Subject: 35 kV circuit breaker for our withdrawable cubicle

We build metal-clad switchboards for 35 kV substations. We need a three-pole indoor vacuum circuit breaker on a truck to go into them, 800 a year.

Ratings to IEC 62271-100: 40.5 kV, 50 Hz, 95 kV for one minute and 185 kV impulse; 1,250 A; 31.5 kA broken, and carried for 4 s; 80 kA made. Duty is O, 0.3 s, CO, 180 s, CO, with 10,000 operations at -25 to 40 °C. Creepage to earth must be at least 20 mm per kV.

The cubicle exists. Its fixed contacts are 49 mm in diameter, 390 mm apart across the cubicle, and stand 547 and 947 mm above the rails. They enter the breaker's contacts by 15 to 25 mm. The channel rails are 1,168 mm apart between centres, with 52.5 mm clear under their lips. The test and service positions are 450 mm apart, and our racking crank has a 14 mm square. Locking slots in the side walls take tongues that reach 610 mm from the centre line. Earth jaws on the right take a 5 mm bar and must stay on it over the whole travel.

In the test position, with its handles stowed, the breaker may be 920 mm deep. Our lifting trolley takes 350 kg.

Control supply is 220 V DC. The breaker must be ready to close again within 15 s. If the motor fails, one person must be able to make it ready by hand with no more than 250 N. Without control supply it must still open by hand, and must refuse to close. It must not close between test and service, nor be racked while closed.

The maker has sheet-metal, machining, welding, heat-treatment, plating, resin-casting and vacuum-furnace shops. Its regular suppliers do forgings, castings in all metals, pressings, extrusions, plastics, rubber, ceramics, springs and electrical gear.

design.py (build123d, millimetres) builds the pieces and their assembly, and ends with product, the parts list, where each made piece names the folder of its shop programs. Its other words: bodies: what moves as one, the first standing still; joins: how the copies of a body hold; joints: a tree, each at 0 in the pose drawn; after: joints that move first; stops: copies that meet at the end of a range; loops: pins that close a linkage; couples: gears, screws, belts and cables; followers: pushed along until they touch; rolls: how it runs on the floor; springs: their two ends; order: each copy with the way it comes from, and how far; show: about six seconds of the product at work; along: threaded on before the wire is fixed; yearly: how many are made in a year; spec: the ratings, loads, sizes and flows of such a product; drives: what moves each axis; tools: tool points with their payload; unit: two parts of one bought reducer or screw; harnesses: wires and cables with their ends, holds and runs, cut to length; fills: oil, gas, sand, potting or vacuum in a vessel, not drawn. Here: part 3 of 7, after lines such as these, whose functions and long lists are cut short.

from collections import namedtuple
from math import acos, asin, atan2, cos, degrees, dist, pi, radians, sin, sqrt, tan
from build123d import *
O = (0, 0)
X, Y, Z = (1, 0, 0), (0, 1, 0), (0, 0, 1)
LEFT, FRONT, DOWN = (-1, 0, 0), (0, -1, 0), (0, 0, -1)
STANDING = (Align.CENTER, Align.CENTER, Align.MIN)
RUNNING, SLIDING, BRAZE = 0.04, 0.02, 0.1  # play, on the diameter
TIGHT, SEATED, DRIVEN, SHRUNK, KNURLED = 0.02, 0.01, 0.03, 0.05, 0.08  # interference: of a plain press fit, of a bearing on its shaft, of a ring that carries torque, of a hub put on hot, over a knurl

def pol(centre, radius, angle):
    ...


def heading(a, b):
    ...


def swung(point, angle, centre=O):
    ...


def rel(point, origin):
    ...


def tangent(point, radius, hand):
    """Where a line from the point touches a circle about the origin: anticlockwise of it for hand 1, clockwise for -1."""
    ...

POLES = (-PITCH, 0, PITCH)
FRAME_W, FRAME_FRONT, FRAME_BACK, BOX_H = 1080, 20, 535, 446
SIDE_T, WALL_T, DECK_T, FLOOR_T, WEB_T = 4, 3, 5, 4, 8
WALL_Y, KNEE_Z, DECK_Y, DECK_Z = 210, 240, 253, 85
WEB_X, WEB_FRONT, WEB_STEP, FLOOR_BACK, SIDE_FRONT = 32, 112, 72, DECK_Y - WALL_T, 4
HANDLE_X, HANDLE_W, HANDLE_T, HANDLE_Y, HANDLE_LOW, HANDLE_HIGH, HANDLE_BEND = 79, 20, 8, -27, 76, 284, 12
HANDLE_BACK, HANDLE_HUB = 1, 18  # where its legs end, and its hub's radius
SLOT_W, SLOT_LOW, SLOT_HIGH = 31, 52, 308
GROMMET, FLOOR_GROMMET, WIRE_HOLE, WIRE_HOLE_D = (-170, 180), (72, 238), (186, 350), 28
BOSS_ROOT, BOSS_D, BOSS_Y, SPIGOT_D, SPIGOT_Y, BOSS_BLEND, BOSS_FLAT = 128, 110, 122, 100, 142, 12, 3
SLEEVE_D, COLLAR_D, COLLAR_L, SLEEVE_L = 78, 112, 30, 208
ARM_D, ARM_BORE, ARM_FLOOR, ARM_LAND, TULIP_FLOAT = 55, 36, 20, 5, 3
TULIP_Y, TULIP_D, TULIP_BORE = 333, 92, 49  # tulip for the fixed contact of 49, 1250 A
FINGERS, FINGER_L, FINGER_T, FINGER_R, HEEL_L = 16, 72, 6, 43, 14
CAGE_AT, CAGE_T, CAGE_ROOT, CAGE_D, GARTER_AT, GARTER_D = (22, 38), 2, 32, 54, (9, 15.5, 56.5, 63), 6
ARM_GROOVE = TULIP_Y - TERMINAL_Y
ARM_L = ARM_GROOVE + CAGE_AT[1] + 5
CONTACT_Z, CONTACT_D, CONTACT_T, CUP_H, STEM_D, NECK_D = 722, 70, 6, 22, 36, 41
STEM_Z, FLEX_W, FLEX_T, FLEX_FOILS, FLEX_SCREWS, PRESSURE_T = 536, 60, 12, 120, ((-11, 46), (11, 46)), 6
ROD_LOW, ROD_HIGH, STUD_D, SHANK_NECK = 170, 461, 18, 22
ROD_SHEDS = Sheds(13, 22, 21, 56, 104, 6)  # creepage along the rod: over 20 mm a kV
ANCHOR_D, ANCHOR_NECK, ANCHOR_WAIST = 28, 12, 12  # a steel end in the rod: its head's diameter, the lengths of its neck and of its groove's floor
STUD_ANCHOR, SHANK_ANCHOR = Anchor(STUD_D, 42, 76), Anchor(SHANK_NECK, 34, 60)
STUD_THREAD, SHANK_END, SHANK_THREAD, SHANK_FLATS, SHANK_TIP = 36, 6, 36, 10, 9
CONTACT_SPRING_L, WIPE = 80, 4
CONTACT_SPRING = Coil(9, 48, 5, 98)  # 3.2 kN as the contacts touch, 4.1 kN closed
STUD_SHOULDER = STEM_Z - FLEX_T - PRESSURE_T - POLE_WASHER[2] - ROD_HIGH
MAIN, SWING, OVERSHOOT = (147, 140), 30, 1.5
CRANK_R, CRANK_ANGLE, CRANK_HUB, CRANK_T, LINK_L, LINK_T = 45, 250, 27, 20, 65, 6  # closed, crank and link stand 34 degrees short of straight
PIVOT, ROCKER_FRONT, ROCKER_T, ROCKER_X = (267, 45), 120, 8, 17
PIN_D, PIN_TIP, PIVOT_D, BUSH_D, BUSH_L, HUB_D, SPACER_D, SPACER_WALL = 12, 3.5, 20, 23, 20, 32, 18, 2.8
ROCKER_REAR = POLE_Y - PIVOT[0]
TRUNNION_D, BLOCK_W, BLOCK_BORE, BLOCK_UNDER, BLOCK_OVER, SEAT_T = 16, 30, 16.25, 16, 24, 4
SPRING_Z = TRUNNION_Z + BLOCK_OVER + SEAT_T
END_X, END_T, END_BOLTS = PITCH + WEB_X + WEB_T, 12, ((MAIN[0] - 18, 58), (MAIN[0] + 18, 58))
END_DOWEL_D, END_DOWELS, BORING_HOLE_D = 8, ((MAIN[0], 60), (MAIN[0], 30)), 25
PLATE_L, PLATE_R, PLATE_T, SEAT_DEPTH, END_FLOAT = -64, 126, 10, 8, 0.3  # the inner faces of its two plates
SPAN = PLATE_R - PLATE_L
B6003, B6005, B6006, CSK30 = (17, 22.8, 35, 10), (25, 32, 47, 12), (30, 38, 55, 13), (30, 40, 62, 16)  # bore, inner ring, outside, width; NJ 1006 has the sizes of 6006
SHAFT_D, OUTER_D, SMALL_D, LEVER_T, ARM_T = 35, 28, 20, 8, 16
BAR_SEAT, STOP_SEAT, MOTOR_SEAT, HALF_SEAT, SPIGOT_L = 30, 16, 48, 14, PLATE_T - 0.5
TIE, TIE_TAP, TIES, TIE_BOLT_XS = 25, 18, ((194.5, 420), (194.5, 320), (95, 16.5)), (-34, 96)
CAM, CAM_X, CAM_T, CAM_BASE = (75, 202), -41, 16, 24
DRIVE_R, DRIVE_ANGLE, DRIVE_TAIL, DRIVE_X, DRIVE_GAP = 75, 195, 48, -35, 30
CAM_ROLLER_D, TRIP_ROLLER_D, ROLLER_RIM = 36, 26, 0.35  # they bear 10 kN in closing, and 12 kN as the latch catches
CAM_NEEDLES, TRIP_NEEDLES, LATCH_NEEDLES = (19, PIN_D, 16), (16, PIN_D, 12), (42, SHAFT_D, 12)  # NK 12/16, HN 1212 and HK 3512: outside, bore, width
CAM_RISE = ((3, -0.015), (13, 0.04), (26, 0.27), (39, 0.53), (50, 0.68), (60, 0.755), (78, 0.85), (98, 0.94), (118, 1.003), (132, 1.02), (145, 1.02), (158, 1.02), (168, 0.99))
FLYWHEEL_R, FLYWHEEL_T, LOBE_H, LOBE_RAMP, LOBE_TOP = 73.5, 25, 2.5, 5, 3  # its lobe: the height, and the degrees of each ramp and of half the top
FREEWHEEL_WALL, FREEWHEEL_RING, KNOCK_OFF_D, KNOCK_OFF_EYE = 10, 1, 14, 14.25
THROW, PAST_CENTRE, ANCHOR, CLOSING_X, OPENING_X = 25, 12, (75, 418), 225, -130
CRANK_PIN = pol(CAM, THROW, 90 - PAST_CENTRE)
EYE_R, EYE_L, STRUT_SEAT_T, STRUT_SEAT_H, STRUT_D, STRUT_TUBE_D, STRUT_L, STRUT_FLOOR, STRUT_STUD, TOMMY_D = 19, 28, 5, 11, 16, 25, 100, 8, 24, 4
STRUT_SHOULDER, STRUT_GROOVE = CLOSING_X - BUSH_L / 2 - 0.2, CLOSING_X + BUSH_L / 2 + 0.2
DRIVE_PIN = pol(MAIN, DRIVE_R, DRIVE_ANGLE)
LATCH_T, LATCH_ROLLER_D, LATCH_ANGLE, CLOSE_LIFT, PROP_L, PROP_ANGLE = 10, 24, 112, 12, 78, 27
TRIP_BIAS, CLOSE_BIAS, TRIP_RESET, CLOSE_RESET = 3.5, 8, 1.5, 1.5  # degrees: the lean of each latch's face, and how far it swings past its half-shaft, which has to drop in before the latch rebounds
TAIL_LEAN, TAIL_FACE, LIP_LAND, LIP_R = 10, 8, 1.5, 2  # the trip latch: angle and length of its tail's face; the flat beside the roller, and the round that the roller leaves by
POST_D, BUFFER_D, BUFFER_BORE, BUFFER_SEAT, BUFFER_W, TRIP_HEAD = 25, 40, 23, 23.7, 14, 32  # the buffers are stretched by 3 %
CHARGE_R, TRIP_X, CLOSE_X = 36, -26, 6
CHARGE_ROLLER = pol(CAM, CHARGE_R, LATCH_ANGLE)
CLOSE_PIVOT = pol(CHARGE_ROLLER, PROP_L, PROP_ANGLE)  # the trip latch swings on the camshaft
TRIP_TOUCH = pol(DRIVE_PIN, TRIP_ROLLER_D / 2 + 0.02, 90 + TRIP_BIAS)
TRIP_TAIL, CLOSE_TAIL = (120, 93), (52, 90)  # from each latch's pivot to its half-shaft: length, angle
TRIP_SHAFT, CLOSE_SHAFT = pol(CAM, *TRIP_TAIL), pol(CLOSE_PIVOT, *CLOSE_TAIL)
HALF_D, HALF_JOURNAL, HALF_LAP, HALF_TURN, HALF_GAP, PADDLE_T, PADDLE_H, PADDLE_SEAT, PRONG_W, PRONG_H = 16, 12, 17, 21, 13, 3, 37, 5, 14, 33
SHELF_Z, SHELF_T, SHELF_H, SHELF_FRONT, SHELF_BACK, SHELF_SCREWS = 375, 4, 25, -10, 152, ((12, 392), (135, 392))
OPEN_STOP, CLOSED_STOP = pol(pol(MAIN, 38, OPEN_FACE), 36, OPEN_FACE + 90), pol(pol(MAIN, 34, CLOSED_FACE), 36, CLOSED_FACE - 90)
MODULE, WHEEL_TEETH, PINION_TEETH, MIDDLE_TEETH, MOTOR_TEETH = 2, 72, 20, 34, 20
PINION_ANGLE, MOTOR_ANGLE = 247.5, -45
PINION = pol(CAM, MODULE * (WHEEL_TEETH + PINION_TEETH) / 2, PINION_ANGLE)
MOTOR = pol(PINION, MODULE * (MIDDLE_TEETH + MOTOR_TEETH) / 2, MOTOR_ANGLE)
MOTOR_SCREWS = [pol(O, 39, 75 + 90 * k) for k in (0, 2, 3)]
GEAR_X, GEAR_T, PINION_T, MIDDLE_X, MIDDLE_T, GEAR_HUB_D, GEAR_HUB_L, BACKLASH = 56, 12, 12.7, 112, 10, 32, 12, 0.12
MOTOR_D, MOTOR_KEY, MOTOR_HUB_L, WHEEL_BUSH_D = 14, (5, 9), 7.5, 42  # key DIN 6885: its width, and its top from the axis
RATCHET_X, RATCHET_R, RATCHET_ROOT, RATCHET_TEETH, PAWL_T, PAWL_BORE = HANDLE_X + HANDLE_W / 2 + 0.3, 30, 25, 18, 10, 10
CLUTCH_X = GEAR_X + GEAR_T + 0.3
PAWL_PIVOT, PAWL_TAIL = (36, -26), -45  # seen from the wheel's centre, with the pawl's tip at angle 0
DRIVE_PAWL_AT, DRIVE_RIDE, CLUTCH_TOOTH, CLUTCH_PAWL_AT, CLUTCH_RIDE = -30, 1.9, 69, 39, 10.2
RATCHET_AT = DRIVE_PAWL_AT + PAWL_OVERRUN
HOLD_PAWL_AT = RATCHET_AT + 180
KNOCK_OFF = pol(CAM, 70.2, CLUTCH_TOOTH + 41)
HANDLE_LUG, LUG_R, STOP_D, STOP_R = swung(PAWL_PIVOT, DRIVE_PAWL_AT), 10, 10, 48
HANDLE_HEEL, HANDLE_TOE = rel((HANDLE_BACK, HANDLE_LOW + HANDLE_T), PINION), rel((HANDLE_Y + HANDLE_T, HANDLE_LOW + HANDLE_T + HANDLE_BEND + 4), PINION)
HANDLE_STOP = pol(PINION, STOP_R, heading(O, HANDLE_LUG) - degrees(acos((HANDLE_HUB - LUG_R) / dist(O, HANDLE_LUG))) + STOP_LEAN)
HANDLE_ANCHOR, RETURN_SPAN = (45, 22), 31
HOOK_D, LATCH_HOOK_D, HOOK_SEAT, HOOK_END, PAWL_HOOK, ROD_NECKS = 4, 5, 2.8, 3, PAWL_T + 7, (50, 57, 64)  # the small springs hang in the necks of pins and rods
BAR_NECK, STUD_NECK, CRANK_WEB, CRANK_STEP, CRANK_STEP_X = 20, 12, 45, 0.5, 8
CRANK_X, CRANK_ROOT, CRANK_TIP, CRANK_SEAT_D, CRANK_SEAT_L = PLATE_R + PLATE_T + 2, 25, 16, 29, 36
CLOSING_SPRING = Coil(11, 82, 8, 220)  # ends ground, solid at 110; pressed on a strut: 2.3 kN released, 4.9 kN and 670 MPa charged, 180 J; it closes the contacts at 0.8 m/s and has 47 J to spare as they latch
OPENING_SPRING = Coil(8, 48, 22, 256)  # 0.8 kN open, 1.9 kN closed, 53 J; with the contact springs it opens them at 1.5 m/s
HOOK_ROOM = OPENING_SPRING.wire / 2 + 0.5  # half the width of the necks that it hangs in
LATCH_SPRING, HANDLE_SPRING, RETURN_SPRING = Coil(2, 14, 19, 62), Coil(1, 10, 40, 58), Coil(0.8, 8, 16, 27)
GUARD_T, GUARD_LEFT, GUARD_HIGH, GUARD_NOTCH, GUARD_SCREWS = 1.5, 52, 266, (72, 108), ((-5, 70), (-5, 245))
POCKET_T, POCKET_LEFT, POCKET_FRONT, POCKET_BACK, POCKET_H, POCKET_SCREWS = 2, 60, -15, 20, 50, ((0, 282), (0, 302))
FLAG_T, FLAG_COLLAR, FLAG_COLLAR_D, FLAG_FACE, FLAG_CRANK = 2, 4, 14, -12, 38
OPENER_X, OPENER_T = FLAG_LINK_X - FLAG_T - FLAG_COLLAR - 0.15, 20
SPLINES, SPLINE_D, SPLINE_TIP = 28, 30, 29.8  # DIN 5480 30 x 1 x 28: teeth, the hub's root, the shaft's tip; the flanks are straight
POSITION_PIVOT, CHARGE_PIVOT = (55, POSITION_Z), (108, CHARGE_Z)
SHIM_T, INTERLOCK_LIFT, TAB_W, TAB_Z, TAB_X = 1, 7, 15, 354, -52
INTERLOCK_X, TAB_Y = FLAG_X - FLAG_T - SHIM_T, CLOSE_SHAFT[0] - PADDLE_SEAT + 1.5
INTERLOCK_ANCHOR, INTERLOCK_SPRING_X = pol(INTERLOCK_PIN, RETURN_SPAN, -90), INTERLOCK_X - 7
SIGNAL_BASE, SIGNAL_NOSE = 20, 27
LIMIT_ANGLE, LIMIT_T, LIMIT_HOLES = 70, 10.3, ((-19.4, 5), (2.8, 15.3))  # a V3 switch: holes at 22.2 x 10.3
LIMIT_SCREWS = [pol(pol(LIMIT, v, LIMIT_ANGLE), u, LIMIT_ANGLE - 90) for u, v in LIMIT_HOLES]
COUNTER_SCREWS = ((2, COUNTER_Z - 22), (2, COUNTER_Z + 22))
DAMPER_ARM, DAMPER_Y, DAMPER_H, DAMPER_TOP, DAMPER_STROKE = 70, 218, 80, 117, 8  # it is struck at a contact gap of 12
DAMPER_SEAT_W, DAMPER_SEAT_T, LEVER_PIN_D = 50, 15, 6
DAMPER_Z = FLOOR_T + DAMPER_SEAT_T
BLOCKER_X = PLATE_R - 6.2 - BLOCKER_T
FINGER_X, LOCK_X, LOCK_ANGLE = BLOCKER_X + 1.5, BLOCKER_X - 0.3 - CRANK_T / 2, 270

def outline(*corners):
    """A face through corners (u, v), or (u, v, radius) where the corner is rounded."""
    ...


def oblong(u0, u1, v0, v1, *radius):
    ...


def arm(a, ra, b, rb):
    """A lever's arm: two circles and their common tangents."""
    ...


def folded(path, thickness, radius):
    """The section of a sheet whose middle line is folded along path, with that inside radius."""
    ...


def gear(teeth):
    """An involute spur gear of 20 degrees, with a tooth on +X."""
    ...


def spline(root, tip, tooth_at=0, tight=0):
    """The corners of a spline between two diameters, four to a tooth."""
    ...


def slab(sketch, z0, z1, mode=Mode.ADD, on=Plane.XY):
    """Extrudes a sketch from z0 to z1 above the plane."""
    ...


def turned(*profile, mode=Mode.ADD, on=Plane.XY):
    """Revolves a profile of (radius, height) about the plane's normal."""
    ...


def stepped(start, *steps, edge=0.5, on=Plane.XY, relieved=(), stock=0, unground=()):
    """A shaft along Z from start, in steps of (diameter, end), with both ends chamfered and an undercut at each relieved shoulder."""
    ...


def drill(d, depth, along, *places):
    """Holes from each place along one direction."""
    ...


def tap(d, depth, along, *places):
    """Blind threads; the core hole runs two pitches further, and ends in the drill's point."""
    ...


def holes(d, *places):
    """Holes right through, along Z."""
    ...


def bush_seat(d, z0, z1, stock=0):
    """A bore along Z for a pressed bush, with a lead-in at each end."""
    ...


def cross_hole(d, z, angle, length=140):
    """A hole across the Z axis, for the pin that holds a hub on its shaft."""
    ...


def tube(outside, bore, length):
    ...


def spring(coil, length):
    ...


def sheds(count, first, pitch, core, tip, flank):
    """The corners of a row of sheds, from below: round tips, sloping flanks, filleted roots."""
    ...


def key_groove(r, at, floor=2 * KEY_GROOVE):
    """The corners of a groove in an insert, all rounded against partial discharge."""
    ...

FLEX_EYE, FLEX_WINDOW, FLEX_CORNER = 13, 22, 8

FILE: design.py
def make_pressure_plate():
    """Spreads the stud's 20 kN over the flexible link, at 25 MPa. It goes up with the link and its conical washer on a mandrel."""
    with BuildPart() as p:
        turned(O, (STEM_D / 2, 0, 1.5), (STEM_D / 2, PRESSURE_T, 1.5), (0, PRESSURE_T))
        holes(FLEX_EYE, O)
    return p.part


def rod_anchor(z, way, neck, waist, grip):
    """A steel end, from the face of the insulating rod inward: a knurled neck, then collars that share the blow of opening, some 10 kN."""
    r = ANCHOR_D / 2
    corners = ((neck / 2, 0), (neck / 2, ANCHOR_NECK, 2), (r, ANCHOR_NECK + r - neck / 2, 2), *key_groove(r, waist, ANCHOR_WAIST), (r, grip, 12), (0, grip))
    return [(u, z + way * depth, *radius) for u, depth, *radius in corners]


def make_insulating_rod():
    """Its top stands close under the flexible link, which screens the rim where the live stud comes out."""
    length, r = ROD_HIGH - ROD_LOW, ROD_SHEDS.core / 2
    with BuildPart() as p:
        turned(*rod_anchor(0, 1, *SHANK_ANCHOR)[::-1], (r, 0, 2), *sheds(*ROD_SHEDS), (r, length, 4), *rod_anchor(length, -1, *STUD_ANCHOR))
    return p.part


STUD_END = STUD_SHOULDER + STUD_THREAD + 5


def make_rod_stud():
    """The live end. Its round head lies deep in the resin and is wider than its stem, which eases the field where the stem comes out."""
    with BuildPart() as p:
        turned(*rod_anchor(0, -1, *STUD_ANCHOR)[:0:-1], (STUD_D / 2, STUD_SHOULDER, 0.5), (6, STUD_SHOULDER), (6, STUD_END - 1), (5, STUD_END), (0, STUD_END))
    return p.part


SHANK_FOOT, SHANK_SHOULDER = SHANK_END - ROD_LOW, SPRING_Z + CONTACT_SPRING_L + SEAT_T - ROD_LOW


def make_rod_shank():
    """A spanner on the flats at its tip keeps the torque of the nuts off the bellows."""
    tip = SHANK_FOOT + SHANK_TIP
    with BuildPart() as p:
        turned((0, SHANK_FOOT), (6, SHANK_FOOT), (6.5, SHANK_FOOT + 0.5), (6.5, tip), (8, tip + 1.5), (8, SHANK_SHOULDER), (SHANK_NECK / 2, SHANK_SHOULDER), *rod_anchor(0, 1, *SHANK_ANCHOR)[1:])
        for hand in (-1, 1):
            slab(oblong(-8, 8, hand * SHANK_FLATS / 2, hand * 8), SHANK_FOOT, tip - 1, Mode.SUBTRACT)
    return p.part


def make_contact_spring():
    return spring(CONTACT_SPRING, CONTACT_SPRING_L)


def make_spring_seat():
    with BuildPart() as p:
        stepped(0, (CONTACT_SPRING.outside - 1, SEAT_T), (CONTACT_SPRING.outside - 2 * CONTACT_SPRING.wire - 1, SEAT_T + 8))
        holes(16.5, O)
    return p.part


def make_contact_arm():
    """Its tip is necked inside the cage, so that the whole tulip rocks on the fingers' heels and finds the fixed contact."""
    with BuildPart() as p:
        stepped(0, (ARM_D, ARM_GROOVE - 0.1), (TULIP_BORE - 4, ARM_GROOVE + HEEL_L + 0.1), (TULIP_BORE, ARM_GROOVE + HEEL_L + ARM_LAND), (TULIP_BORE - 2 * TULIP_FLOAT, ARM_L), edge=1)
        drill(ARM_BORE, ARM_L, Z, (0, 0, ARM_FLOOR))
        holes(17, O)
    return p.part


def make_arm_sleeve():
    r, collar, seat = SLEEVE_D / 2, COLLAR_D / 2, SPIGOT_D / 2 + 0.5
    with BuildPart() as p:
        turned((seat, 0), (collar, 0, 2), (collar, COLLAR_L, 9), (r + 1, COLLAR_L + 2, 5), (r - 1, SLEEVE_L, 5), (ARM_D / 2 + 0.2, SLEEVE_L), (ARM_D / 2 + 0.2, SLEEVE_L - 6),
               (r - 6, SLEEVE_L - 6, 2), (r - 4, COLLAR_L - 5, 4), (seat, COLLAR_L - 6, 2))
    return p.part


def make_tulip_finger():
    """X runs along the arm, Y outward from its axis. The heel lies in the arm's groove; the nose closes 0.5 under the fixed contact."""
    bore, back, notch, bed = TULIP_BORE / 2, CAGE_ROOT - 3, (CAGE_AT[0] - 0.4, CAGE_AT[1] + CAGE_T + 0.4), FINGER_R - GARTER_D / 2 - 0.05
    inner = [(0, bore - 2, 1), (HEEL_L, bore - 2, 1), (HEEL_L, back, 2), (notch[0], back, 1), (notch[0], CAGE_ROOT + 0.3, 1), (notch[1], CAGE_ROOT + 0.3, 1), (notch[1], back, 1),
             (52, back, 6), (60, bore - 0.5, 6), (65, bore - 0.5, 6), (FINGER_L, bore + 6, 3)]
    beds = [(last + GARTER_D / 2, first - GARTER_D / 2) for first, last in (GARTER_AT[2:], GARTER_AT[:2])]  # each takes two garter springs
    outer = [corner for u, v in beds for corner in ((u + 0.3, FINGER_R, 1), (u - 0.6, bed, 3), (v + 0.6, bed, 3), (v - 0.3, FINGER_R, 1))]
    with BuildPart() as p:
        slab(outline(*inner, (FINGER_L, FINGER_R, 3), *outer, (0, FINGER_R, 3)), -FINGER_T / 2, FINGER_T / 2)
    return p.part


def make_tulip_cage():
    """One of the two slotted discs that space the fingers."""
    with BuildPart() as p:
        with BuildSketch():
            Circle(TULIP_D / 2)
            with PolarLocations(CAGE_ROOT + 9, FINGERS):
                RectangleRounded(20, FINGER_T + 0.3, 1, mode=Mode.SUBTRACT)
        extrude(amount=CAGE_T)
        holes(TULIP_BORE + 0.3, O)
    return p.part


def make_cage_sleeve():
    return tube(CAGE_D, CAGE_D - 2 * CAGE_T, CAGE_AT[1] - CAGE_AT[0] - CAGE_T)


def make_garter_spring():
    with BuildPart() as p:
        Torus(FINGER_R - 0.05, GARTER_D / 2)
    return p.part


# ---------------------------------------------------------------- main shaft and linkage
def seat_x(hand, bearing):
    """The inner face of a bearing in the left (-1) or right (1) mechanism plate."""
    return (PLATE_R if hand > 0 else PLATE_L) + hand * (SEAT_DEPTH - bearing[3])


END_PLAY = 1.5  # each bearing plate slides so far on its bearing, either way, to find its web
END_SEAT = END_X + END_T - END_PLAY - B6005[3]
MAIN_END, CAM_END, TANG_W, TANG_L = END_SEAT + B6005[3], CRANK_X + CRANK_SEAT_L, 4, 7
FREEWHEEL_X = seat_x(1, B6006) - FREEWHEEL_RING - CSK30[3]
MAIN_PINS = [(x, CRANK_ANGLE - 90) for x in POLES] + [(LOCK_X, LOCK_ANGLE - 90)]  # x, angle
LEVER_PIN = (OPENER_X - OPENER_T / 2, DRIVE_ANGLE - 90)
CAM_PINS = ((CAM_X, 100), (CLOSE_X + 14, LATCH_ANGLE + 90), (CLUTCH_X + 18, 170), (CRANK_X + CRANK_SEAT_L / 2, 180 - PAST_CENTRE))
PINION_PINS = ((GEAR_X - GEAR_HUB_L / 2, 180), (RATCHET_X + PAWL_T / 2, RATCHET_AT + 90), (MIDDLE_X - GEAR_HUB_L / 2, 180))
SIGNAL_X, SIGNAL_T = PLATE_L - PLATE_T - 1, 15
SPLINE_XS, LEVER_SPLINE, SHAFT_SPLINE = (OPENER_X - OPENER_T, OPENER_X + 2), spline(OUTER_D - 0.2, SPLINE_D), spline(OUTER_D - SLIDING, SPLINE_D + 1, DRIVE_ANGLE, TIGHT)
SPLINE_GAPS = [[SHAFT_SPLINE[4 * k + corner] for corner in (-2, -1, 0, 1)] for k in range(SPLINES)]


def make_main_shaft(stock=0):
    small, large, outer = B6005[0] + SEATED + 2 * stock, B6006[0] + SEATED + 2 * stock, OUTER_D - SLIDING + 2 * stock
    with BuildPart() as p:
        stepped(-MAIN_END, (small, -END_SEAT), (outer, SPLINE_XS[0]), (large if stock else SPLINE_TIP, PLATE_L - PLATE_T), (large, seat_x(-1, B6006)), (SHAFT_D - SLIDING, seat_x(1, B6006)),
                (large, PLATE_R + PLATE_T), (outer, END_SEAT), (small, MAIN_END),
                edge=1 + stock, relieved=[-END_SEAT, seat_x(-1, B6006), seat_x(1, B6006), END_SEAT], stock=stock)
        if not stock:
            for gap in SPLINE_GAPS:
                slab(outline(*gap), *SPLINE_XS, Mode.SUBTRACT)
        for x, angle in MAIN_PINS:
            cross_hole(8, x, angle)
        cross_hole(LEVER_PIN_D, *LEVER_PIN)
        slab(oblong(-15, 15, -TANG_W / 2, TANG_W / 2), -MAIN_END, TANG_L - MAIN_END, Mode.SUBTRACT)  # drives the auxiliary switch
    return p.part


def make_drive_lever():
    """Two of them carry the rollers for cam and trip latch; their tails meet the stop bar."""
    with BuildPart() as p:
        slab(arm(O, 26, (DRIVE_R, 0), 15), 0, LEVER_T)
        slab(arm(O, 28, (-DRIVE_TAIL, 0), 12), 0, LEVER_T)
        holes(SHAFT_D + 0.2, O)  # a welded seat, as cut
        holes(PIN_D, (DRIVE_R, 0))
    return p.part


def pole_crank(bore):
    with BuildPart() as p:
        slab(arm(O, CRANK_HUB, (CRANK_R, 0), 14), -CRANK_T / 2, CRANK_T / 2)
        holes(bore, O)
        holes(PIN_D, (CRANK_R, 0))
        cross_hole(8, 0, 90)
    return p.part


def make_middle_crank():
    return pole_crank(SHAFT_D)


def make_outer_crank():
    return pole_crank(OUTER_D)


def make_opening_lever(broached=True):
    """Its front arm takes the opening spring and works flag and counter; its rear arm strikes the damper.
    It is pressed onto the shaft's spline, whose flanks take the damper's 410 N m with 80 MPa; the pin only keeps its place."""
    with BuildPart() as p:
        slab(arm(O, 26, (DRIVE_R, 0), 14), 0, OPENER_T)
        slab(arm(O, 26, (-DAMPER_ARM, 0), 12), 0, OPENER_T)
        holes(OUTER_D, O)
        if broached:
            slab(outline(*LEVER_SPLINE), 0, OPENER_T, Mode.SUBTRACT)
        holes(16, (DRIVE_R, 0))
        holes(6, (FLAG_CRANK, 0))
        cross_hole(LEVER_PIN_D, OPENER_T / 2, 90)
    return p.part


def post(spigot, depth, *steps, **details):
    """Pressed into a drilled hole by its knurled spigot, down to the shoulder on z = 0."""
    with BuildPart() as p:
        stepped(-depth, (spigot + KNURLED, 0), *steps, **details)
    return p.part


STUD_HOOK = OPENER_X - OPENER_T - OPENING_X


def make_spring_stud():
    return post(16, OPENER_T - 0.5, (19, STUD_HOOK - HOOK_ROOM), (STUD_NECK, STUD_HOOK + HOOK_ROOM), (19, STUD_HOOK + HOOK_ROOM + 4))


def roller(d, bore, width, stock):
    with BuildPart() as p:
        stepped(0, (d + 2 * stock, width), edge=0.8 + stock)
        holes(bore - 2 * stock, O)
    return p.part


def make_cam_roller(stock=0):
    return roller(CAM_ROLLER_D, CAM_NEEDLES[0] - SEATED, CAM_NEEDLES[2] + 2 * ROLLER_RIM, stock)


def make_trip_roller(stock=0):
    return roller(TRIP_ROLLER_D, TRIP_NEEDLES[0] - TIGHT, TRIP_NEEDLES[2] + 2 * ROLLER_RIM, stock)


def make_latch_roller(stock=0):
    return roller(LATCH_ROLLER_D, PIN_D, LATCH_T + 1.6, stock)


PIN_HEAD = 2.5


def clevis_pin(d, grip, groove, width, stock):
    """Head under z = 0, and a groove for the clip beyond the grip."""
    journal = d - RUNNING + 2 * stock
    with BuildPart() as p:
        stepped(-PIN_HEAD, (d + 5, 0), (journal, grip), (groove, grip + width + 0.05), (min(journal, 16), grip + PIN_TIP), relieved=[0], stock=stock)
    return p.part


KNEE_GRIP, ROLLER_GRIP, DRIVE_GRIP = CRANK_T + 2 * LINK_T + 2.2, LATCH_T + 18.2, DRIVE_GAP + 2 * LEVER_T + 0.2
TOE_GRIP, PIVOT_GRIP = 2 * (ROCKER_X + ROCKER_T) + 0.2, 2 * (WEB_X + WEB_T) + 0.4


def make_knee_pin(stock=0):
    return clevis_pin(PIN_D, KNEE_GRIP, 9, 1.1, stock)


def make_roller_pin(stock=0):
    return clevis_pin(PIN_D, ROLLER_GRIP, 9, 1.1, stock)


def make_drive_pin(stock=0):
    return clevis_pin(PIN_D, DRIVE_GRIP, 9, 1.1, stock)


def make_toe_pin(stock=0):
    return clevis_pin(PIN_D, TOE_GRIP, 9, 1.1, stock)


def make_rocker_pin(stock=0):
    return clevis_pin(PIVOT_D, PIVOT_GRIP, 12, 1.3, stock)


def make_link():
    with BuildPart() as p:
        slab(arm(O, 13, (LINK_L, 0), 13), 0, LINK_T)
        holes(PIN_D, O, (LINK_L, 0))
    return p.part


def make_link_spacer():
    return tube(SPACER_D, SPACER_D - 2 * SPACER_WALL, CRANK_T + 1.6)


def make_rocker_plate(stock=0, seat_stock=0):
    """Its fork is hardened for the trunnion's 1100 MPa, and 1700 in the blow of opening."""
    fork = TRUNNION_D / 2 - stock
    with BuildPart() as p:
        slab(arm(O, 25, (-ROCKER_FRONT, 0), 14), 0, ROCKER_T)
        slab(arm(O, 25, (ROCKER_REAR, 0), 20), 0, ROCKER_T)
        slab(arm((ROCKER_REAR - 1, 0), fork, (ROCKER_REAR + 30, 0), fork), 0, ROCKER_T, Mode.SUBTRACT)
        holes(HUB_D - 2 * seat_stock, O)
        holes(PIN_D, (-ROCKER_FRONT, 0))
    return p.part


def make_rocker_hub(stock=0):
    with BuildPart() as p:
        stepped(0.3 - WEB_X, (HUB_D - 0.1, -ROCKER_X), (38, ROCKER_X), (HUB_D - 0.1, WEB_X - 0.3))
        bush_seat(BUSH_D, 0.3 - WEB_X, WEB_X - 0.3, stock)
    return p.part


def make_trunnion_block(stock=0):
    """Lifts the rod through the contact spring, and pulls it down by the nuts."""
    journal, cheek, end = TRUNNION_D - 2 * RUNNING + 2 * stock, ROCKER_X - 0.3, WEB_X + WEB_T
    with BuildPart() as p:
        slab(oblong(-cheek, cheek, -BLOCK_W / 2, BLOCK_W / 2), -BLOCK_UNDER, BLOCK_OVER)
        stepped(-end, (journal, -cheek), (TRUNNION_D + 4, cheek), (journal, end), on=Plane.YZ, relieved=[-cheek, cheek], stock=stock)
        holes(BLOCK_BORE, O)
    return p.part


SWITCH_SCREWS = ((-34, 0), (34, 0))


def make_bearing_plate():
    """Symmetric, so that it serves both ends. It is bolted where the shaft runs free, then drilled with its web and pinned."""
    bolts, dowels = ([rel(place, MAIN) for place in places] for places in (END_BOLTS, END_DOWELS))
    foot = dowels[1][1] - 16
    with BuildPart() as p:
        slab(outline((-16, foot, 6), (16, foot, 6), (36, bolts[0][1] - 12, 20), (43, 0, 20), (36, 36, 20), (-36, 36, 20), (-43, 0, 20), (-36, bolts[0][1] - 12, 20)), 0, END_T)
        holes(B6005[2], O)
        holes(11, *bolts)
        holes(END_DOWEL_D, *dowels)
        holes(5, *SWITCH_SCREWS)
    return p.part


def make_auxiliary_switch():
    with BuildPart() as p:
        slab(oblong(-41, 41, -26, 26, 5), 0, 4)
        slab(oblong(-24, 24, -24, 24, 6), 4, 84)
        with Locations(*[(0, 0, 14 + 15 * k) for k in range(5)]):
            Box(30, 62, 11)
        holes(5.5, *SWITCH_SCREWS)
        drill(10.1, 40, Z, O)
    return p.part


def make_auxiliary_rotor():
    with BuildPart() as p:
        stepped(0, (10, 39.8))
        slab(oblong(-4, 4, -1.95, 1.95), -TANG_L, 0)
    return p.part


def make_damper():
    with BuildPart() as p:
        stepped(0, (36, DAMPER_H - 10), (40, DAMPER_H), edge=1)
        drill(10, 18, Z, O)
        drill(12.1, 42.5, DOWN, (0, 0, DAMPER_H))
    return p.part


def make_damper_piston():
    top = DAMPER_TOP - DAMPER_Z
    with BuildPart() as p:
        stepped(DAMPER_H - 30, (12, top - 8), (26, top))
    return p.part


# ---------------------------------------------------------------- mechanism frame
def on_tail(pivot, tail, along, across):
    """A place on a latch: along the line from its pivot to its half-shaft, and across it toward the front."""
    return pol(pol(pivot, along, tail[1]), across, tail[1] + 90)


def pawl_places(centre, tip_at, hand=1, ride=0, pull=75):
    """A pawl's pivot, the pin on its tail and its spring's anchor; hand -1 for one that drives clockwise."""
    pin = pol(PAWL_PIVOT, 13, PAWL_TAIL - ride)
    return [pol(centre, dist(O, q), tip_at + hand * heading(O, q)) for q in (PAWL_PIVOT, pin, pol(pin, RETURN_SPAN, pull))]


DRIVE_PAWL, HOLD_PAWL = pawl_places(PINION, DRIVE_PAWL_AT, ride=DRIVE_RIDE, pull=60), pawl_places(PINION, HOLD_PAWL_AT)
CLUTCH_PAWL = pawl_places(CAM, CLUTCH_PAWL_AT, -1, CLUTCH_RIDE)
TRIP_PIN, CLOSE_PIN = on_tail(CAM, TRIP_TAIL, 50, -8.5), pol(CLOSE_PIVOT, 30, 35)

TRIP_STOP, CLOSE_STOP = swung(on_tail(CAM, TRIP_TAIL, 106, (HALF_D + BUFFER_D) / 2 + TRIP_HEAD), TRIP_RESET, CAM), pol(CLOSE_PIVOT, 28, -10)
TRIP_ANCHOR, CLOSE_ANCHOR = pol(TRIP_PIN, 72, 190), pol(CLOSE_PIN, RETURN_SPAN, 90)


def mechanism_plate(hand):
    """What both plates have; z = 0 is the face toward -X."""
    back, depth, corner = WALL_Y - WALL_T, SEAT_DEPTH + END_FLOAT / 2, DAMPER_SEAT_T + 10
    slab(outline((FRAME_FRONT, FLOOR_T), (back - corner, FLOOR_T, 5), (back, FLOOR_T + corner, 5), (back, 440, 8), (45, 440, 10), (-12, 402, 10), (-12, 45, 10)), 0, PLATE_T)
    for centre, bearing in ((MAIN, B6006), (CAM, B6006), (PINION, B6003)):
        drill(bearing[2], depth, Z, (*centre, 0 if hand > 0 else PLATE_T - depth))  # H7: only the inner rings are pressed
        holes(bearing[2] - 6, centre)
    holes(BAR_SEAT, ANCHOR)
    holes(STOP_SEAT, OPEN_STOP, CLOSE_PIVOT)
    holes(8, HANDLE_STOP)
    holes(HALF_SEAT, TRIP_SHAFT, CLOSE_SHAFT)
    holes(11, *TIES)
    holes(4.5, *SHELF_SCREWS)
    holes(WIRE_HOLE_D, WIRE_HOLE)


def make_left_plate():
    with BuildPart() as p:
        mechanism_plate(-1)
        holes(12 - TIGHT, CLOSED_STOP)
        holes(STOP_SEAT, TRIP_STOP)
        holes(12, CLOSE_STOP)
        holes(8, CLOSE_ANCHOR, TRIP_ANCHOR)
        holes(6, POSITION_PIVOT, CHARGE_PIVOT)
        slab(oblong(TAB_Y - 3, TAB_Y + TAB_W + 1, TAB_Z, TAB_Z + 15, 1), 0, PLATE_T, Mode.SUBTRACT)  # passes and backs the interlock's tab
        holes(LATCH_HOOK_D, INTERLOCK_ANCHOR)
        holes(4, *COUNTER_SCREWS)
    return p.part


def make_right_plate():
    with BuildPart() as p:
        mechanism_plate(1)
        holes(MOTOR_SEAT, MOTOR)
        holes(6, *[(MOTOR[0] + u, MOTOR[1] + v) for u, v in MOTOR_SCREWS])
        holes(12, KNOCK_OFF, HOLD_PAWL[0])
        holes(3, *LIMIT_SCREWS)
        holes(8, HANDLE_ANCHOR)
        holes(5, *GUARD_SCREWS, *POCKET_SCREWS)
        holes(HOOK_D, HOLD_PAWL[2])
    return p.part


def make_tie_bar():
    with BuildPart() as p:
        Box(TIE, TIE, SPAN, align=STANDING)
        tap(10, TIE_TAP, Z, O)
        tap(10, TIE_TAP, DOWN, (0, 0, SPAN))
        for x in TIE_BOLT_XS:
            cross_hole(10, x - PLATE_L, 0)
    return p.part


def strut_journal(origin, stock=0):
    """The steps of a pin that carries an eye of the strut: journal, the clip's groove and tip."""
    groove = STRUT_GROOVE - origin
    return (SMALL_D - RUNNING + 2 * stock, groove), (12, groove + 1.35), (16, groove + 4)


def make_spring_bar():
    """The upper anchor of the closing spring's strut (right) and the opening spring (left)."""
    seat = BAR_SEAT - RUNNING
    with BuildPart() as p:
        stepped(OPENING_X - 9, (25, OPENING_X - HOOK_ROOM), (BAR_NECK, OPENING_X + HOOK_ROOM), (25, PLATE_L - PLATE_T - 1), (seat, PLATE_L), (35, PLATE_R),
                (seat, STRUT_SHOULDER), *strut_journal(0), edge=1)
    return p.part


def cross_bar(seat, *steps):
    """Shut in between the plates, with a spigot in each."""
    with BuildPart() as p:
        stepped(PLATE_L - PLATE_T, (seat - RUNNING, PLATE_L), *steps, (seat - RUNNING, PLATE_R + PLATE_T))
    return p.part


def make_stop_bar():
    return cross_bar(STOP_SEAT, (SMALL_D, PLATE_R))


def make_handle_stop():
    return cross_bar(8, (STOP_D, PLATE_R))


NEEDLES_END, LATCH_SPACER_D, LATCH_SPACER_WALL = TRIP_X + LATCH_T / 2 + 0.2, 42.4, 3.6


def make_latch_spacer():
    """Keeps the trip latch and its needle bearing beside the cam."""
    return tube(LATCH_SPACER_D, LATCH_SPACER_D - 2 * LATCH_SPACER_WALL, CLOSE_X + LATCH_T / 2 + 0.6 - NEEDLES_END)


POST_SHOULDER, POST_SLEEVE_X, POST_SLEEVE_WALL, BUFFER_X = CLOSE_X - LATCH_T / 2 - 0.2, CLOSE_X + LATCH_T / 2 + 0.2, 2.3, TRIP_X - BUFFER_W / 2


def buffer_seat(origin):
    return (POST_D, BUFFER_X - origin), (BUFFER_SEAT, BUFFER_X + BUFFER_W - origin)


def make_latch_post():
    """Carries the closing latch, and the buffer that the trip latch is thrown against. It takes 5 kN as the camshaft falls onto the latch."""
    return cross_bar(STOP_SEAT, *buffer_seat(0), (POST_D, POST_SHOULDER), (SMALL_D - RUNNING, PLATE_R))


def make_post_sleeve():
    return tube(POST_D, POST_D - 2 * POST_SLEEVE_WALL, BLOCKER_X - POST_SLEEVE_X - 0.2)


def make_buffer_post():
    return post(STOP_SEAT, SPIGOT_L, *buffer_seat(PLATE_L), (POST_D, BUFFER_X + BUFFER_W + 3 - PLATE_L), edge=1)


def make_latch_stop():
    """Pressed through the left plate from outside, by a knurl under its head; its tip stands in the closing latch's slot."""
    latch = CLOSE_X - PLATE_L + PLATE_T
    with BuildPart() as p:
        stepped(-3, (15, 0), (12 + KNURLED, SPIGOT_L), (11.5, latch - LATCH_T / 2 - 1), (8, latch + LATCH_T / 2 + 1))
    return p.part


FREEWHEEL_CLIP_X = FREEWHEEL_X - 0.5


def make_stop_pin():
    """Its stem holds the freewheel's arm; its tip lifts the clutch pawl out, 7 degrees past dead centre."""
    groove = PLATE_R - FREEWHEEL_CLIP_X
    return post(12, SPIGOT_L, (17, groove - CSK30[3] - 1), (KNOCK_OFF_D, groove), (12, groove + 1.35), (KNOCK_OFF_D, groove + 4), (STOP_D, PLATE_R - GEAR_X - GEAR_T - 1))


def make_spring_rod():
    return post(8, SPIGOT_L, (10, ROD_NECKS[0] - 7), *[step for z in ROD_NECKS for step in ((6, z - 1), (HOOK_SEAT, z + 1))], (6, ROD_NECKS[-1] + HOOK_END))


def make_gear_guard():
    """Shuts the fascia's slot behind the handle, over whose foot it slides from the right."""
    half, face, side_x = GUARD_T / 2, HANDLE_Y + HANDLE_T + 1, PLATE_R + PLATE_T + GUARD_T / 2
    with BuildPart() as p:
        slab(folded([(GUARD_LEFT, face + half), (side_x, face + half), (side_x, 1)], GUARD_T, GUARD_T), SLOT_LOW - 8, GUARD_HIGH)
        slab(oblong(0, HANDLE_X + HANDLE_W / 2 + 1, *GUARD_NOTCH, 1), 0, -face, Mode.SUBTRACT, Plane.XZ)
        drill(5.5, GUARD_T, X, *[(side_x - half, *screw) for screw in GUARD_SCREWS])
    return p.part


def make_handle_pocket():
    """A tray behind the top of the slot: it lets a finger behind the handle's end, and no further."""
    t, half, back = POCKET_T, POCKET_T / 2, POCKET_BACK - POCKET_T / 2
    left, right, low, high = POCKET_LEFT + half, PLATE_R - half, GUARD_HIGH + half, GUARD_HIGH + POCKET_H - half
    with BuildPart() as p:
        slab(folded([(POCKET_FRONT, low), (back, low), (back, high), (POCKET_FRONT, high)], t, t), left + 2 * t, right - 2 * t, on=Plane.YZ)
        slab(folded([(left, POCKET_FRONT), (left, back), (right, back), (right, POCKET_FRONT)], t, t), low + 2 * t, high - 2 * t)
        drill(5.5, t, LEFT, *[(PLATE_R, *screw) for screw in POCKET_SCREWS])
    return p.part


# ---------------------------------------------------------------- camshaft and charging gear
CAM_JOURNAL, WHEEL_BUSH_X = SHAFT_D - 2 * RUNNING, CLOSE_X + 22.3  # the wheel's bush closes a little as it is pressed in
CAM_BODY = ((SHAFT_D - SEATED, WHEEL_BUSH_X), (CAM_JOURNAL, FREEWHEEL_X))  # cam, needle race and latch arm; charging wheel and clutch
CAM_SEATS = ((CSK30[0] + DRIVEN, FREEWHEEL_X + CSK30[3]), (B6006[0] + SEATED, CRANK_X), (CRANK_SEAT_D + SHRUNK, CAM_END))  # freewheel, bearing, crank


def make_camshaft(stock=0):
    seat = B6006[0] + SEATED + 2 * stock
    with BuildPart() as p:
        stepped(SIGNAL_X - SIGNAL_T, (SMALL_D - RUNNING, SIGNAL_X), (seat, seat_x(-1, B6006)), *([(CAM_BODY[0][0] + 2 * stock, FREEWHEEL_X)] if stock else CAM_BODY),
                *([(seat, CRANK_X), (CAM_SEATS[2][0] + 2 * stock, CAM_END)] if stock else CAM_SEATS), edge=1, relieved=[seat_x(-1, B6006), FREEWHEEL_X], stock=stock)
        for x, angle in CAM_PINS:
            cross_hole(8, x, angle)
        cross_hole(5, SIGNAL_X - SIGNAL_T + 6, 180)
    return p.part


def make_closing_cam():
    """Steep while only the opening spring resists, flat while the contact springs are pressed; it dwells, sets the roller down on the latch and falls away, so that the breaker can trip."""
    centres = [swung(rel(pol(MAIN, DRIVE_R, DRIVE_ANGLE - SWING * (1 - share)), CAM), turn) for turn, share in CAM_RISE]
    path = Edge.make_spline([Vector(c) for c in centres])
    flank = [path.position_at(k / 24) + path.tangent_at(k / 24).rotate(Axis.Z, 90) * CAM_ROLLER_D / 2 for k in range(25)]
    foot = pol(O, CAM_BASE, 40)
    with BuildPart() as p:
        with BuildSketch() as s:
            with BuildLine():
                Spline(*flank)
                Line(flank[-1], foot)
                ThreePointArc(foot, pol(O, CAM_BASE, 150), flank[0])
            make_face()
            fillet(s.vertices().sort_by_distance((*foot, 0))[0], 7)
        extrude(amount=CAM_T / 2, both=True)
        holes(SHAFT_D, O)
        cross_hole(8, 0, CAM_PINS[0][1])
    return p.part


def make_latch_arm():
    with BuildPart() as p:
        slab(arm(O, 25, (CHARGE_R, 0), 11), 0, ARM_T)
        holes(SHAFT_D, O)
        holes(PIN_D, (CHARGE_R, 0))
        cross_hole(8, ARM_T / 2, 90)
    return p.part


def make_spring_crank(stock=0):
    """Shrunk onto the camshaft with 120 MPa, twice the edge pressure of the strut's 340 N m, and good for 800 N m of torque; the pin sets its angle."""
    pin = Plane((THROW, 0, 0))
    with BuildPart() as p:
        slab(arm(O, CRANK_ROOT, (THROW, 0), CRANK_TIP), 0, CRANK_WEB)
        slab(oblong(-2 * CRANK_ROOT, CRANK_STEP_X, -2 * CRANK_ROOT, 2 * CRANK_ROOT), CRANK_WEB - CRANK_STEP, CRANK_WEB, Mode.SUBTRACT)  # the tool that turns the pin runs clear
        turned((0, CRANK_WEB - 1), (15.5, CRANK_WEB - 1), (15.5, CRANK_WEB), (13, CRANK_WEB, 2), (13, CRANK_WEB + 3), (0, CRANK_WEB + 3), on=pin)
        stepped(CRANK_WEB, (26, STRUT_SHOULDER - CRANK_X), *strut_journal(CRANK_X, stock), edge=1, on=pin, relieved=[STRUT_SHOULDER - CRANK_X], stock=stock)
        drill(CRANK_SEAT_D, CRANK_SEAT_L + 0.5, Z, O)
        cross_hole(8, CRANK_SEAT_L / 2, 90)
    return p.part


def make_flywheel():
    """Welded round the crank. It holds the closing speed down, and its lobe presses the limit switch only once the crank is past dead centre."""
    top, lobe = FLYWHEEL_R + LOBE_H, LIMIT_ANGLE - 90 + PAST_CENTRE
    (foot_a, edge_a), (foot_b, edge_b) = [(pol(O, FLYWHEEL_R, lobe + hand * (LOBE_TOP + LOBE_RAMP)), pol(O, top, lobe + hand * LOBE_TOP)) for hand in (-1, 1)]
    with BuildPart() as p:
        with BuildSketch():
            with BuildLine():
                ThreePointArc(foot_b, pol(O, FLYWHEEL_R, lobe + 180), foot_a)
                Line(foot_a, edge_a)
                ThreePointArc(edge_a, pol(O, top, lobe), edge_b)
                Line(edge_b, foot_b)
            make_face()
        extrude(amount=FLYWHEEL_T)
        slab(arm(O, CRANK_ROOT + 0.1, (THROW, 0), CRANK_TIP + 0.1), 0, FLYWHEEL_T, Mode.SUBTRACT)
        slab(arm((0, FLYWHEEL_R - 16), 6, (0, -FLYWHEEL_R), 6), 0, FLYWHEEL_T, Mode.SUBTRACT)  # the crank's pin is driven in and out through it
    return p.part


def make_freewheel_arm():
    """The freewheel holds the camshaft where its swing ends, so that the cam can't come back under the roller."""
    eye = (dist(CAM, KNOCK_OFF), 0)
    with BuildPart() as p:
        slab(arm(O, CSK30[2] / 2 + FREEWHEEL_WALL, eye, 13), 0, CSK30[3])
        holes(CSK30[2] - DRIVEN, O)
        holes(KNOCK_OFF_EYE, eye)
    return p.part


def make_strut_eye(stock=0):
    with BuildPart() as p:
        with BuildSketch():
            Circle(EYE_R)
            add(outline((0, -EYE_R), (EYE_L + stock, -EYE_R), (EYE_L + stock, EYE_R), (0, EYE_R)))
        extrude(amount=BUSH_L / 2, both=True)
        holes(BUSH_D, O)
        drill(12, EYE_L, X, O)
    return p.part


def make_strut_seat():
    with BuildPart() as p:
        stepped(0, (CLOSING_SPRING.outside - 3, STRUT_SEAT_T), (CLOSING_SPRING.outside - 2 * CLOSING_SPRING.wire - 1, STRUT_SEAT_H))
        holes(12.5, O)
    return p.part


def make_strut_rod():
    """Screwed into its eye with a tommy bar; its shoulder, on z = 0, clamps the seat."""
    with BuildPart() as p:
        stepped(-STRUT_STUD, (12, 0), (STRUT_D - 0.1, STRUT_L), edge=1)
        cross_hole(TOMMY_D, 6, 0)
    return p.part


def make_strut_tube():
    """Guides the rod; the tommy bar's hole vents it."""
    with BuildPart() as p:
        stepped(-STRUT_STUD, (12, 0), (STRUT_TUBE_D, STRUT_L), edge=1)
        drill(STRUT_D, STRUT_L, Z, (0, 0, STRUT_FLOOR))
        cross_hole(TOMMY_D, STRUT_FLOOR + 3, 0)
    return p.part


def make_closing_spring():
    return spring(CLOSING_SPRING, dist(CRANK_PIN, ANCHOR) - 2 * (EYE_L + STRUT_SEAT_T))


def make_signal_cam():
    with BuildPart() as p:
        slab(arm(O, SIGNAL_BASE, (0, SIGNAL_NOSE - 8), 8), 0, SIGNAL_T)
        holes(SMALL_D, O)
        cross_hole(5, 6, 0)
    return p.part


def make_charging_wheel():
    """Runs loose on the camshaft and carries the clutch pawl."""
    with BuildPart() as p:
        slab(gear(WHEEL_TEETH), 0, GEAR_T)
        holes(WHEEL_BUSH_D, O)
        holes(8, rel(CLUTCH_PAWL[0], CAM))
        holes(HOOK_D, rel(CLUTCH_PAWL[2], CAM))
    return p.part


def make_wheel_bush():
    with BuildPart() as p:
        stepped(WHEEL_BUSH_X - GEAR_X, (46, 0), (WHEEL_BUSH_D + 2 * TIGHT, GEAR_T))
        holes(SHAFT_D, O)
    return p.part


def make_clutch_disc():
    """One tooth, which the clutch pawl pushes clockwise."""
    with BuildPart() as p:
        stepped(0, (2 * RATCHET_R, PAWL_T), (48, PAWL_T + ARM_T))
        fillet(p.edges().filter_by(GeomType.CIRCLE).filter_by_position(Axis.Z, PAWL_T, PAWL_T).sort_by(SortBy.RADIUS)[0], 0.8)
        slab(oblong(RATCHET_ROOT, 2 * RATCHET_R, 0, RATCHET_R, 0.5), 0, PAWL_T, Mode.SUBTRACT)
        holes(SHAFT_D, O)
        cross_hole(8, PAWL_T + ARM_T / 2, CAM_PINS[2][1] - CLUTCH_TOOTH)
    return p.part


def gear_hub(face, end):
    """From a gear's face to the hub's end, with a fillet at the root."""
    r, way = GEAR_HUB_D / 2, (1 if end > face else -1)
    turned((0, face - way), (r + 1, face - way), (r + 1, face), (r, face, 0.8), (r, end - way / 2), (r - 0.5, end), (0, end))


def hub_gear(teeth, width, tooth_at):
    with BuildPart() as p:
        slab(gear(teeth), 0, width)
        gear_hub(0, -GEAR_HUB_L)
        holes(SMALL_D, O)
        cross_hole(5, -GEAR_HUB_L / 2, 180 - tooth_at)
    return p.part


def make_pinion():
    return hub_gear(PINION_TEETH, PINION_T, PINION_ANGLE - 180)


def make_intermediate_gear():
    return hub_gear(MIDDLE_TEETH, MIDDLE_T, MOTOR_ANGLE)


def make_motor_gear():
    """Keyed, with a set screw on the key."""
    (width, top), length = MOTOR_KEY, GEAR_T + MOTOR_HUB_L
    with BuildPart() as p:
        slab(gear(MOTOR_TEETH), 0, GEAR_T)
        gear_hub(GEAR_T, length)
        holes(MOTOR_D, O)
        slab(oblong(0, top + 0.3, -width / 2, width / 2), 0, length, Mode.SUBTRACT)
        drill(4, GEAR_HUB_D, X, (0, 0, length - MOTOR_HUB_L / 2))
    return p.part


def make_pinion_shaft(stock=0):
    seat = B6003[0] + SEATED + 2 * stock
    with BuildPart() as p:
        stepped(PLATE_L - SEAT_DEPTH, (seat, seat_x(-1, B6003)), (SMALL_D - RUNNING, seat_x(1, B6003)), (seat, PLATE_R + SEAT_DEPTH),
                relieved=[seat_x(-1, B6003), seat_x(1, B6003)], stock=stock)
        for x, angle in PINION_PINS:
            cross_hole(5, x, angle)
    return p.part


def make_ratchet():
    with BuildPart() as p:
        slab(outline(*[(*pol(O, r, k * 360 / RATCHET_TEETH), edge) for k in range(RATCHET_TEETH) for r, edge in ((RATCHET_ROOT, 0.5), (RATCHET_R, 0.3))]), 0, PAWL_T)
        holes(SMALL_D, O)
        cross_hole(5, PAWL_T / 2, 90)
    return p.part


def make_pawl():
    nose = [(RATCHET_ROOT + 0.1, -0.05, 0.6), (28.7, -10.3, 5), (29, -26), (44.5, -24), (32, -0.05, 1)]
    with BuildPart() as p:
        slab(outline(*[(*rel(q, PAWL_PIVOT), *q[2:]) for q in nose]), 0, PAWL_T)
        slab(arm(O, 9, pol(O, 20, PAWL_TAIL), 4), 0, PAWL_T)
        holes(PAWL_BORE, O)
        holes(HOOK_D, pol(O, 13, PAWL_TAIL))
    return p.part


PAWL_GRIP, PAWL_GROOVE = PAWL_T + 0.6, PLATE_R - RATCHET_X + 0.2
PAWL_COLLAR = PAWL_GROOVE - PAWL_T - 0.4


def make_pawl_pin(stock=0):
    return post(8, GEAR_T - 0.5, (PAWL_BORE - RUNNING + 2 * stock, PAWL_GRIP), (13, PAWL_GRIP + 1.5), relieved=[0, PAWL_GRIP], stock=stock, unground=[0])


def make_pawl_post(stock=0):
    journal = PAWL_BORE - RUNNING + 2 * stock
    return post(12, SPIGOT_L, (14, PAWL_COLLAR), (journal, PAWL_GROOVE), (7, PAWL_GROOVE + 0.95), (journal, PAWL_GROOVE + 3), relieved=[0, PAWL_COLLAR], stock=stock, unground=[0])


GRIP_Y, GRIP_LOW, GRIP_HIGH = HANDLE_Y + HANDLE_T / 2, HANDLE_LOW + HANDLE_T / 2, HANDLE_HIGH - HANDLE_T / 2
HANDLE_PATH = [rel(q, PINION) for q in ((HANDLE_BACK, GRIP_HIGH), (GRIP_Y, GRIP_HIGH), (GRIP_Y, GRIP_LOW), (HANDLE_BACK, GRIP_LOW))]


def make_handle():
    with BuildPart() as p:
        slab(folded(HANDLE_PATH, HANDLE_T, HANDLE_BEND), -HANDLE_W / 2, HANDLE_W / 2)
    return p.part


def make_handle_hub():
    """Its foot is welded into the handle's lower bend."""
    anchor = rel(DRIVE_PAWL[2], PINION)
    foot = outline(tangent(HANDLE_TOE, HANDLE_HUB, -1), HANDLE_TOE, (HANDLE_TOE[0], HANDLE_HEEL[1], HANDLE_BEND), HANDLE_HEEL, tangent(HANDLE_HEEL, HANDLE_HUB, 1))
    with BuildPart() as p:
        for sketch in (arm(O, HANDLE_HUB, HANDLE_LUG, LUG_R), arm(O, HANDLE_HUB, anchor, 6), outline(O, HANDLE_LUG, anchor), foot):
            slab(sketch, -HANDLE_W / 2, HANDLE_W / 2)
        holes(BUSH_D, O)
        holes(8, HANDLE_LUG)
        holes(HOOK_D, anchor)
    return p.part


def make_motor():
    with BuildPart() as p:
        stepped(-4, (MOTOR_SEAT - 0.1, 0), (92, 8), (66, 62), (60, 170), (52, 182), edge=1)
        holes(6.6, *MOTOR_SCREWS)
        drill(MOTOR_D + 0.1, 34, Z, (0, 0, -4))
    return p.part


def make_motor_shaft():
    end = MIDDLE_X - PLATE_R - PLATE_T
    with BuildPart() as p:
        stepped(end, (MOTOR_D - SLIDING, 29.8))
        slab(oblong(0, MOTOR_KEY[1], (SLIDING - MOTOR_KEY[0]) / 2, (MOTOR_KEY[0] - SLIDING) / 2), end + 1, end + 19)
    return p.part


def tension_spring(coil, a, b, seat_a=HOOK_SEAT, seat_b=HOOK_SEAT):
    """The coils and a hook at each end, on necks of those diameters at a and b. It is drawn to its fitted length, between the middles of the hooks' wire."""
    length, mean = dist(a, b) + (seat_a + seat_b) / 2 + coil.wire, coil.outside - coil.wire
    with BuildPart() as p:
        add(Pos(Z=mean) * spring(coil, length - 2 * mean))
        for eye, way in ((mean / 2, 1), (length - mean / 2, -1)):
            with BuildSketch(Plane((0, 0, eye), x_dir=X, z_dir=(0, 0, way))) as legs:
                with GridLocations(mean, 0, 2, 1):
                    Circle((coil.wire - SLIDING) / 2)
            extrude(amount=mean / 2 + coil.wire)
            revolve(legs.sketch.faces().sort_by(Axis.X)[-1], Axis((0, 0, eye), (0, way, 0)), 180)
        Cylinder(coil.outside, length, align=STANDING, mode=Mode.INTERSECT)
    return p.part


def make_opening_spring():
    return tension_spring(OPENING_SPRING, DRIVE_PIN, ANCHOR, STUD_NECK, BAR_NECK)


def make_return_spring():
    return tension_spring(RETURN_SPRING, O, (RETURN_SPAN, 0))


def make_latch_spring():
    return tension_spring(LATCH_SPRING, TRIP_PIN, TRIP_ANCHOR)


def make_handle_spring():
    return tension_spring(HANDLE_SPRING, DRIVE_PAWL[2], HANDLE_ANCHOR)


# ---------------------------------------------------------------- latches and releases
def tail_end(tail, width):
    """Three points of the arc that passes under the half-shaft."""
    return [on_tail(O, tail, sqrt((tail[0] - 0.5) ** 2 - v**2), v) for v in (HALF_D / 2, (HALF_D + width) / 2, HALF_D / 2 + width)]


def round_off(sketch, radius, *but):
    fillet([v for v in sketch.vertices() if all(dist((v.X, v.Y), corner) > 0.1 for corner in but)], radius)


# The two ends of the face that each latch sets against its roller, seen from its pivot
TRIP_FACE = tuple(rel(pol(TRIP_TOUCH, along, TRIP_BIAS), CAM) for along in (-9, LIP_LAND))
CLOSE_TOUCH = pol(rel(CHARGE_ROLLER, CLOSE_PIVOT), LATCH_ROLLER_D / 2 + 0.02, PROP_ANGLE + CLOSE_BIAS)
CLOSE_FACE = tuple(pol(CLOSE_TOUCH, along, PROP_ANGLE + CLOSE_BIAS + 90) for along in (9, -3))
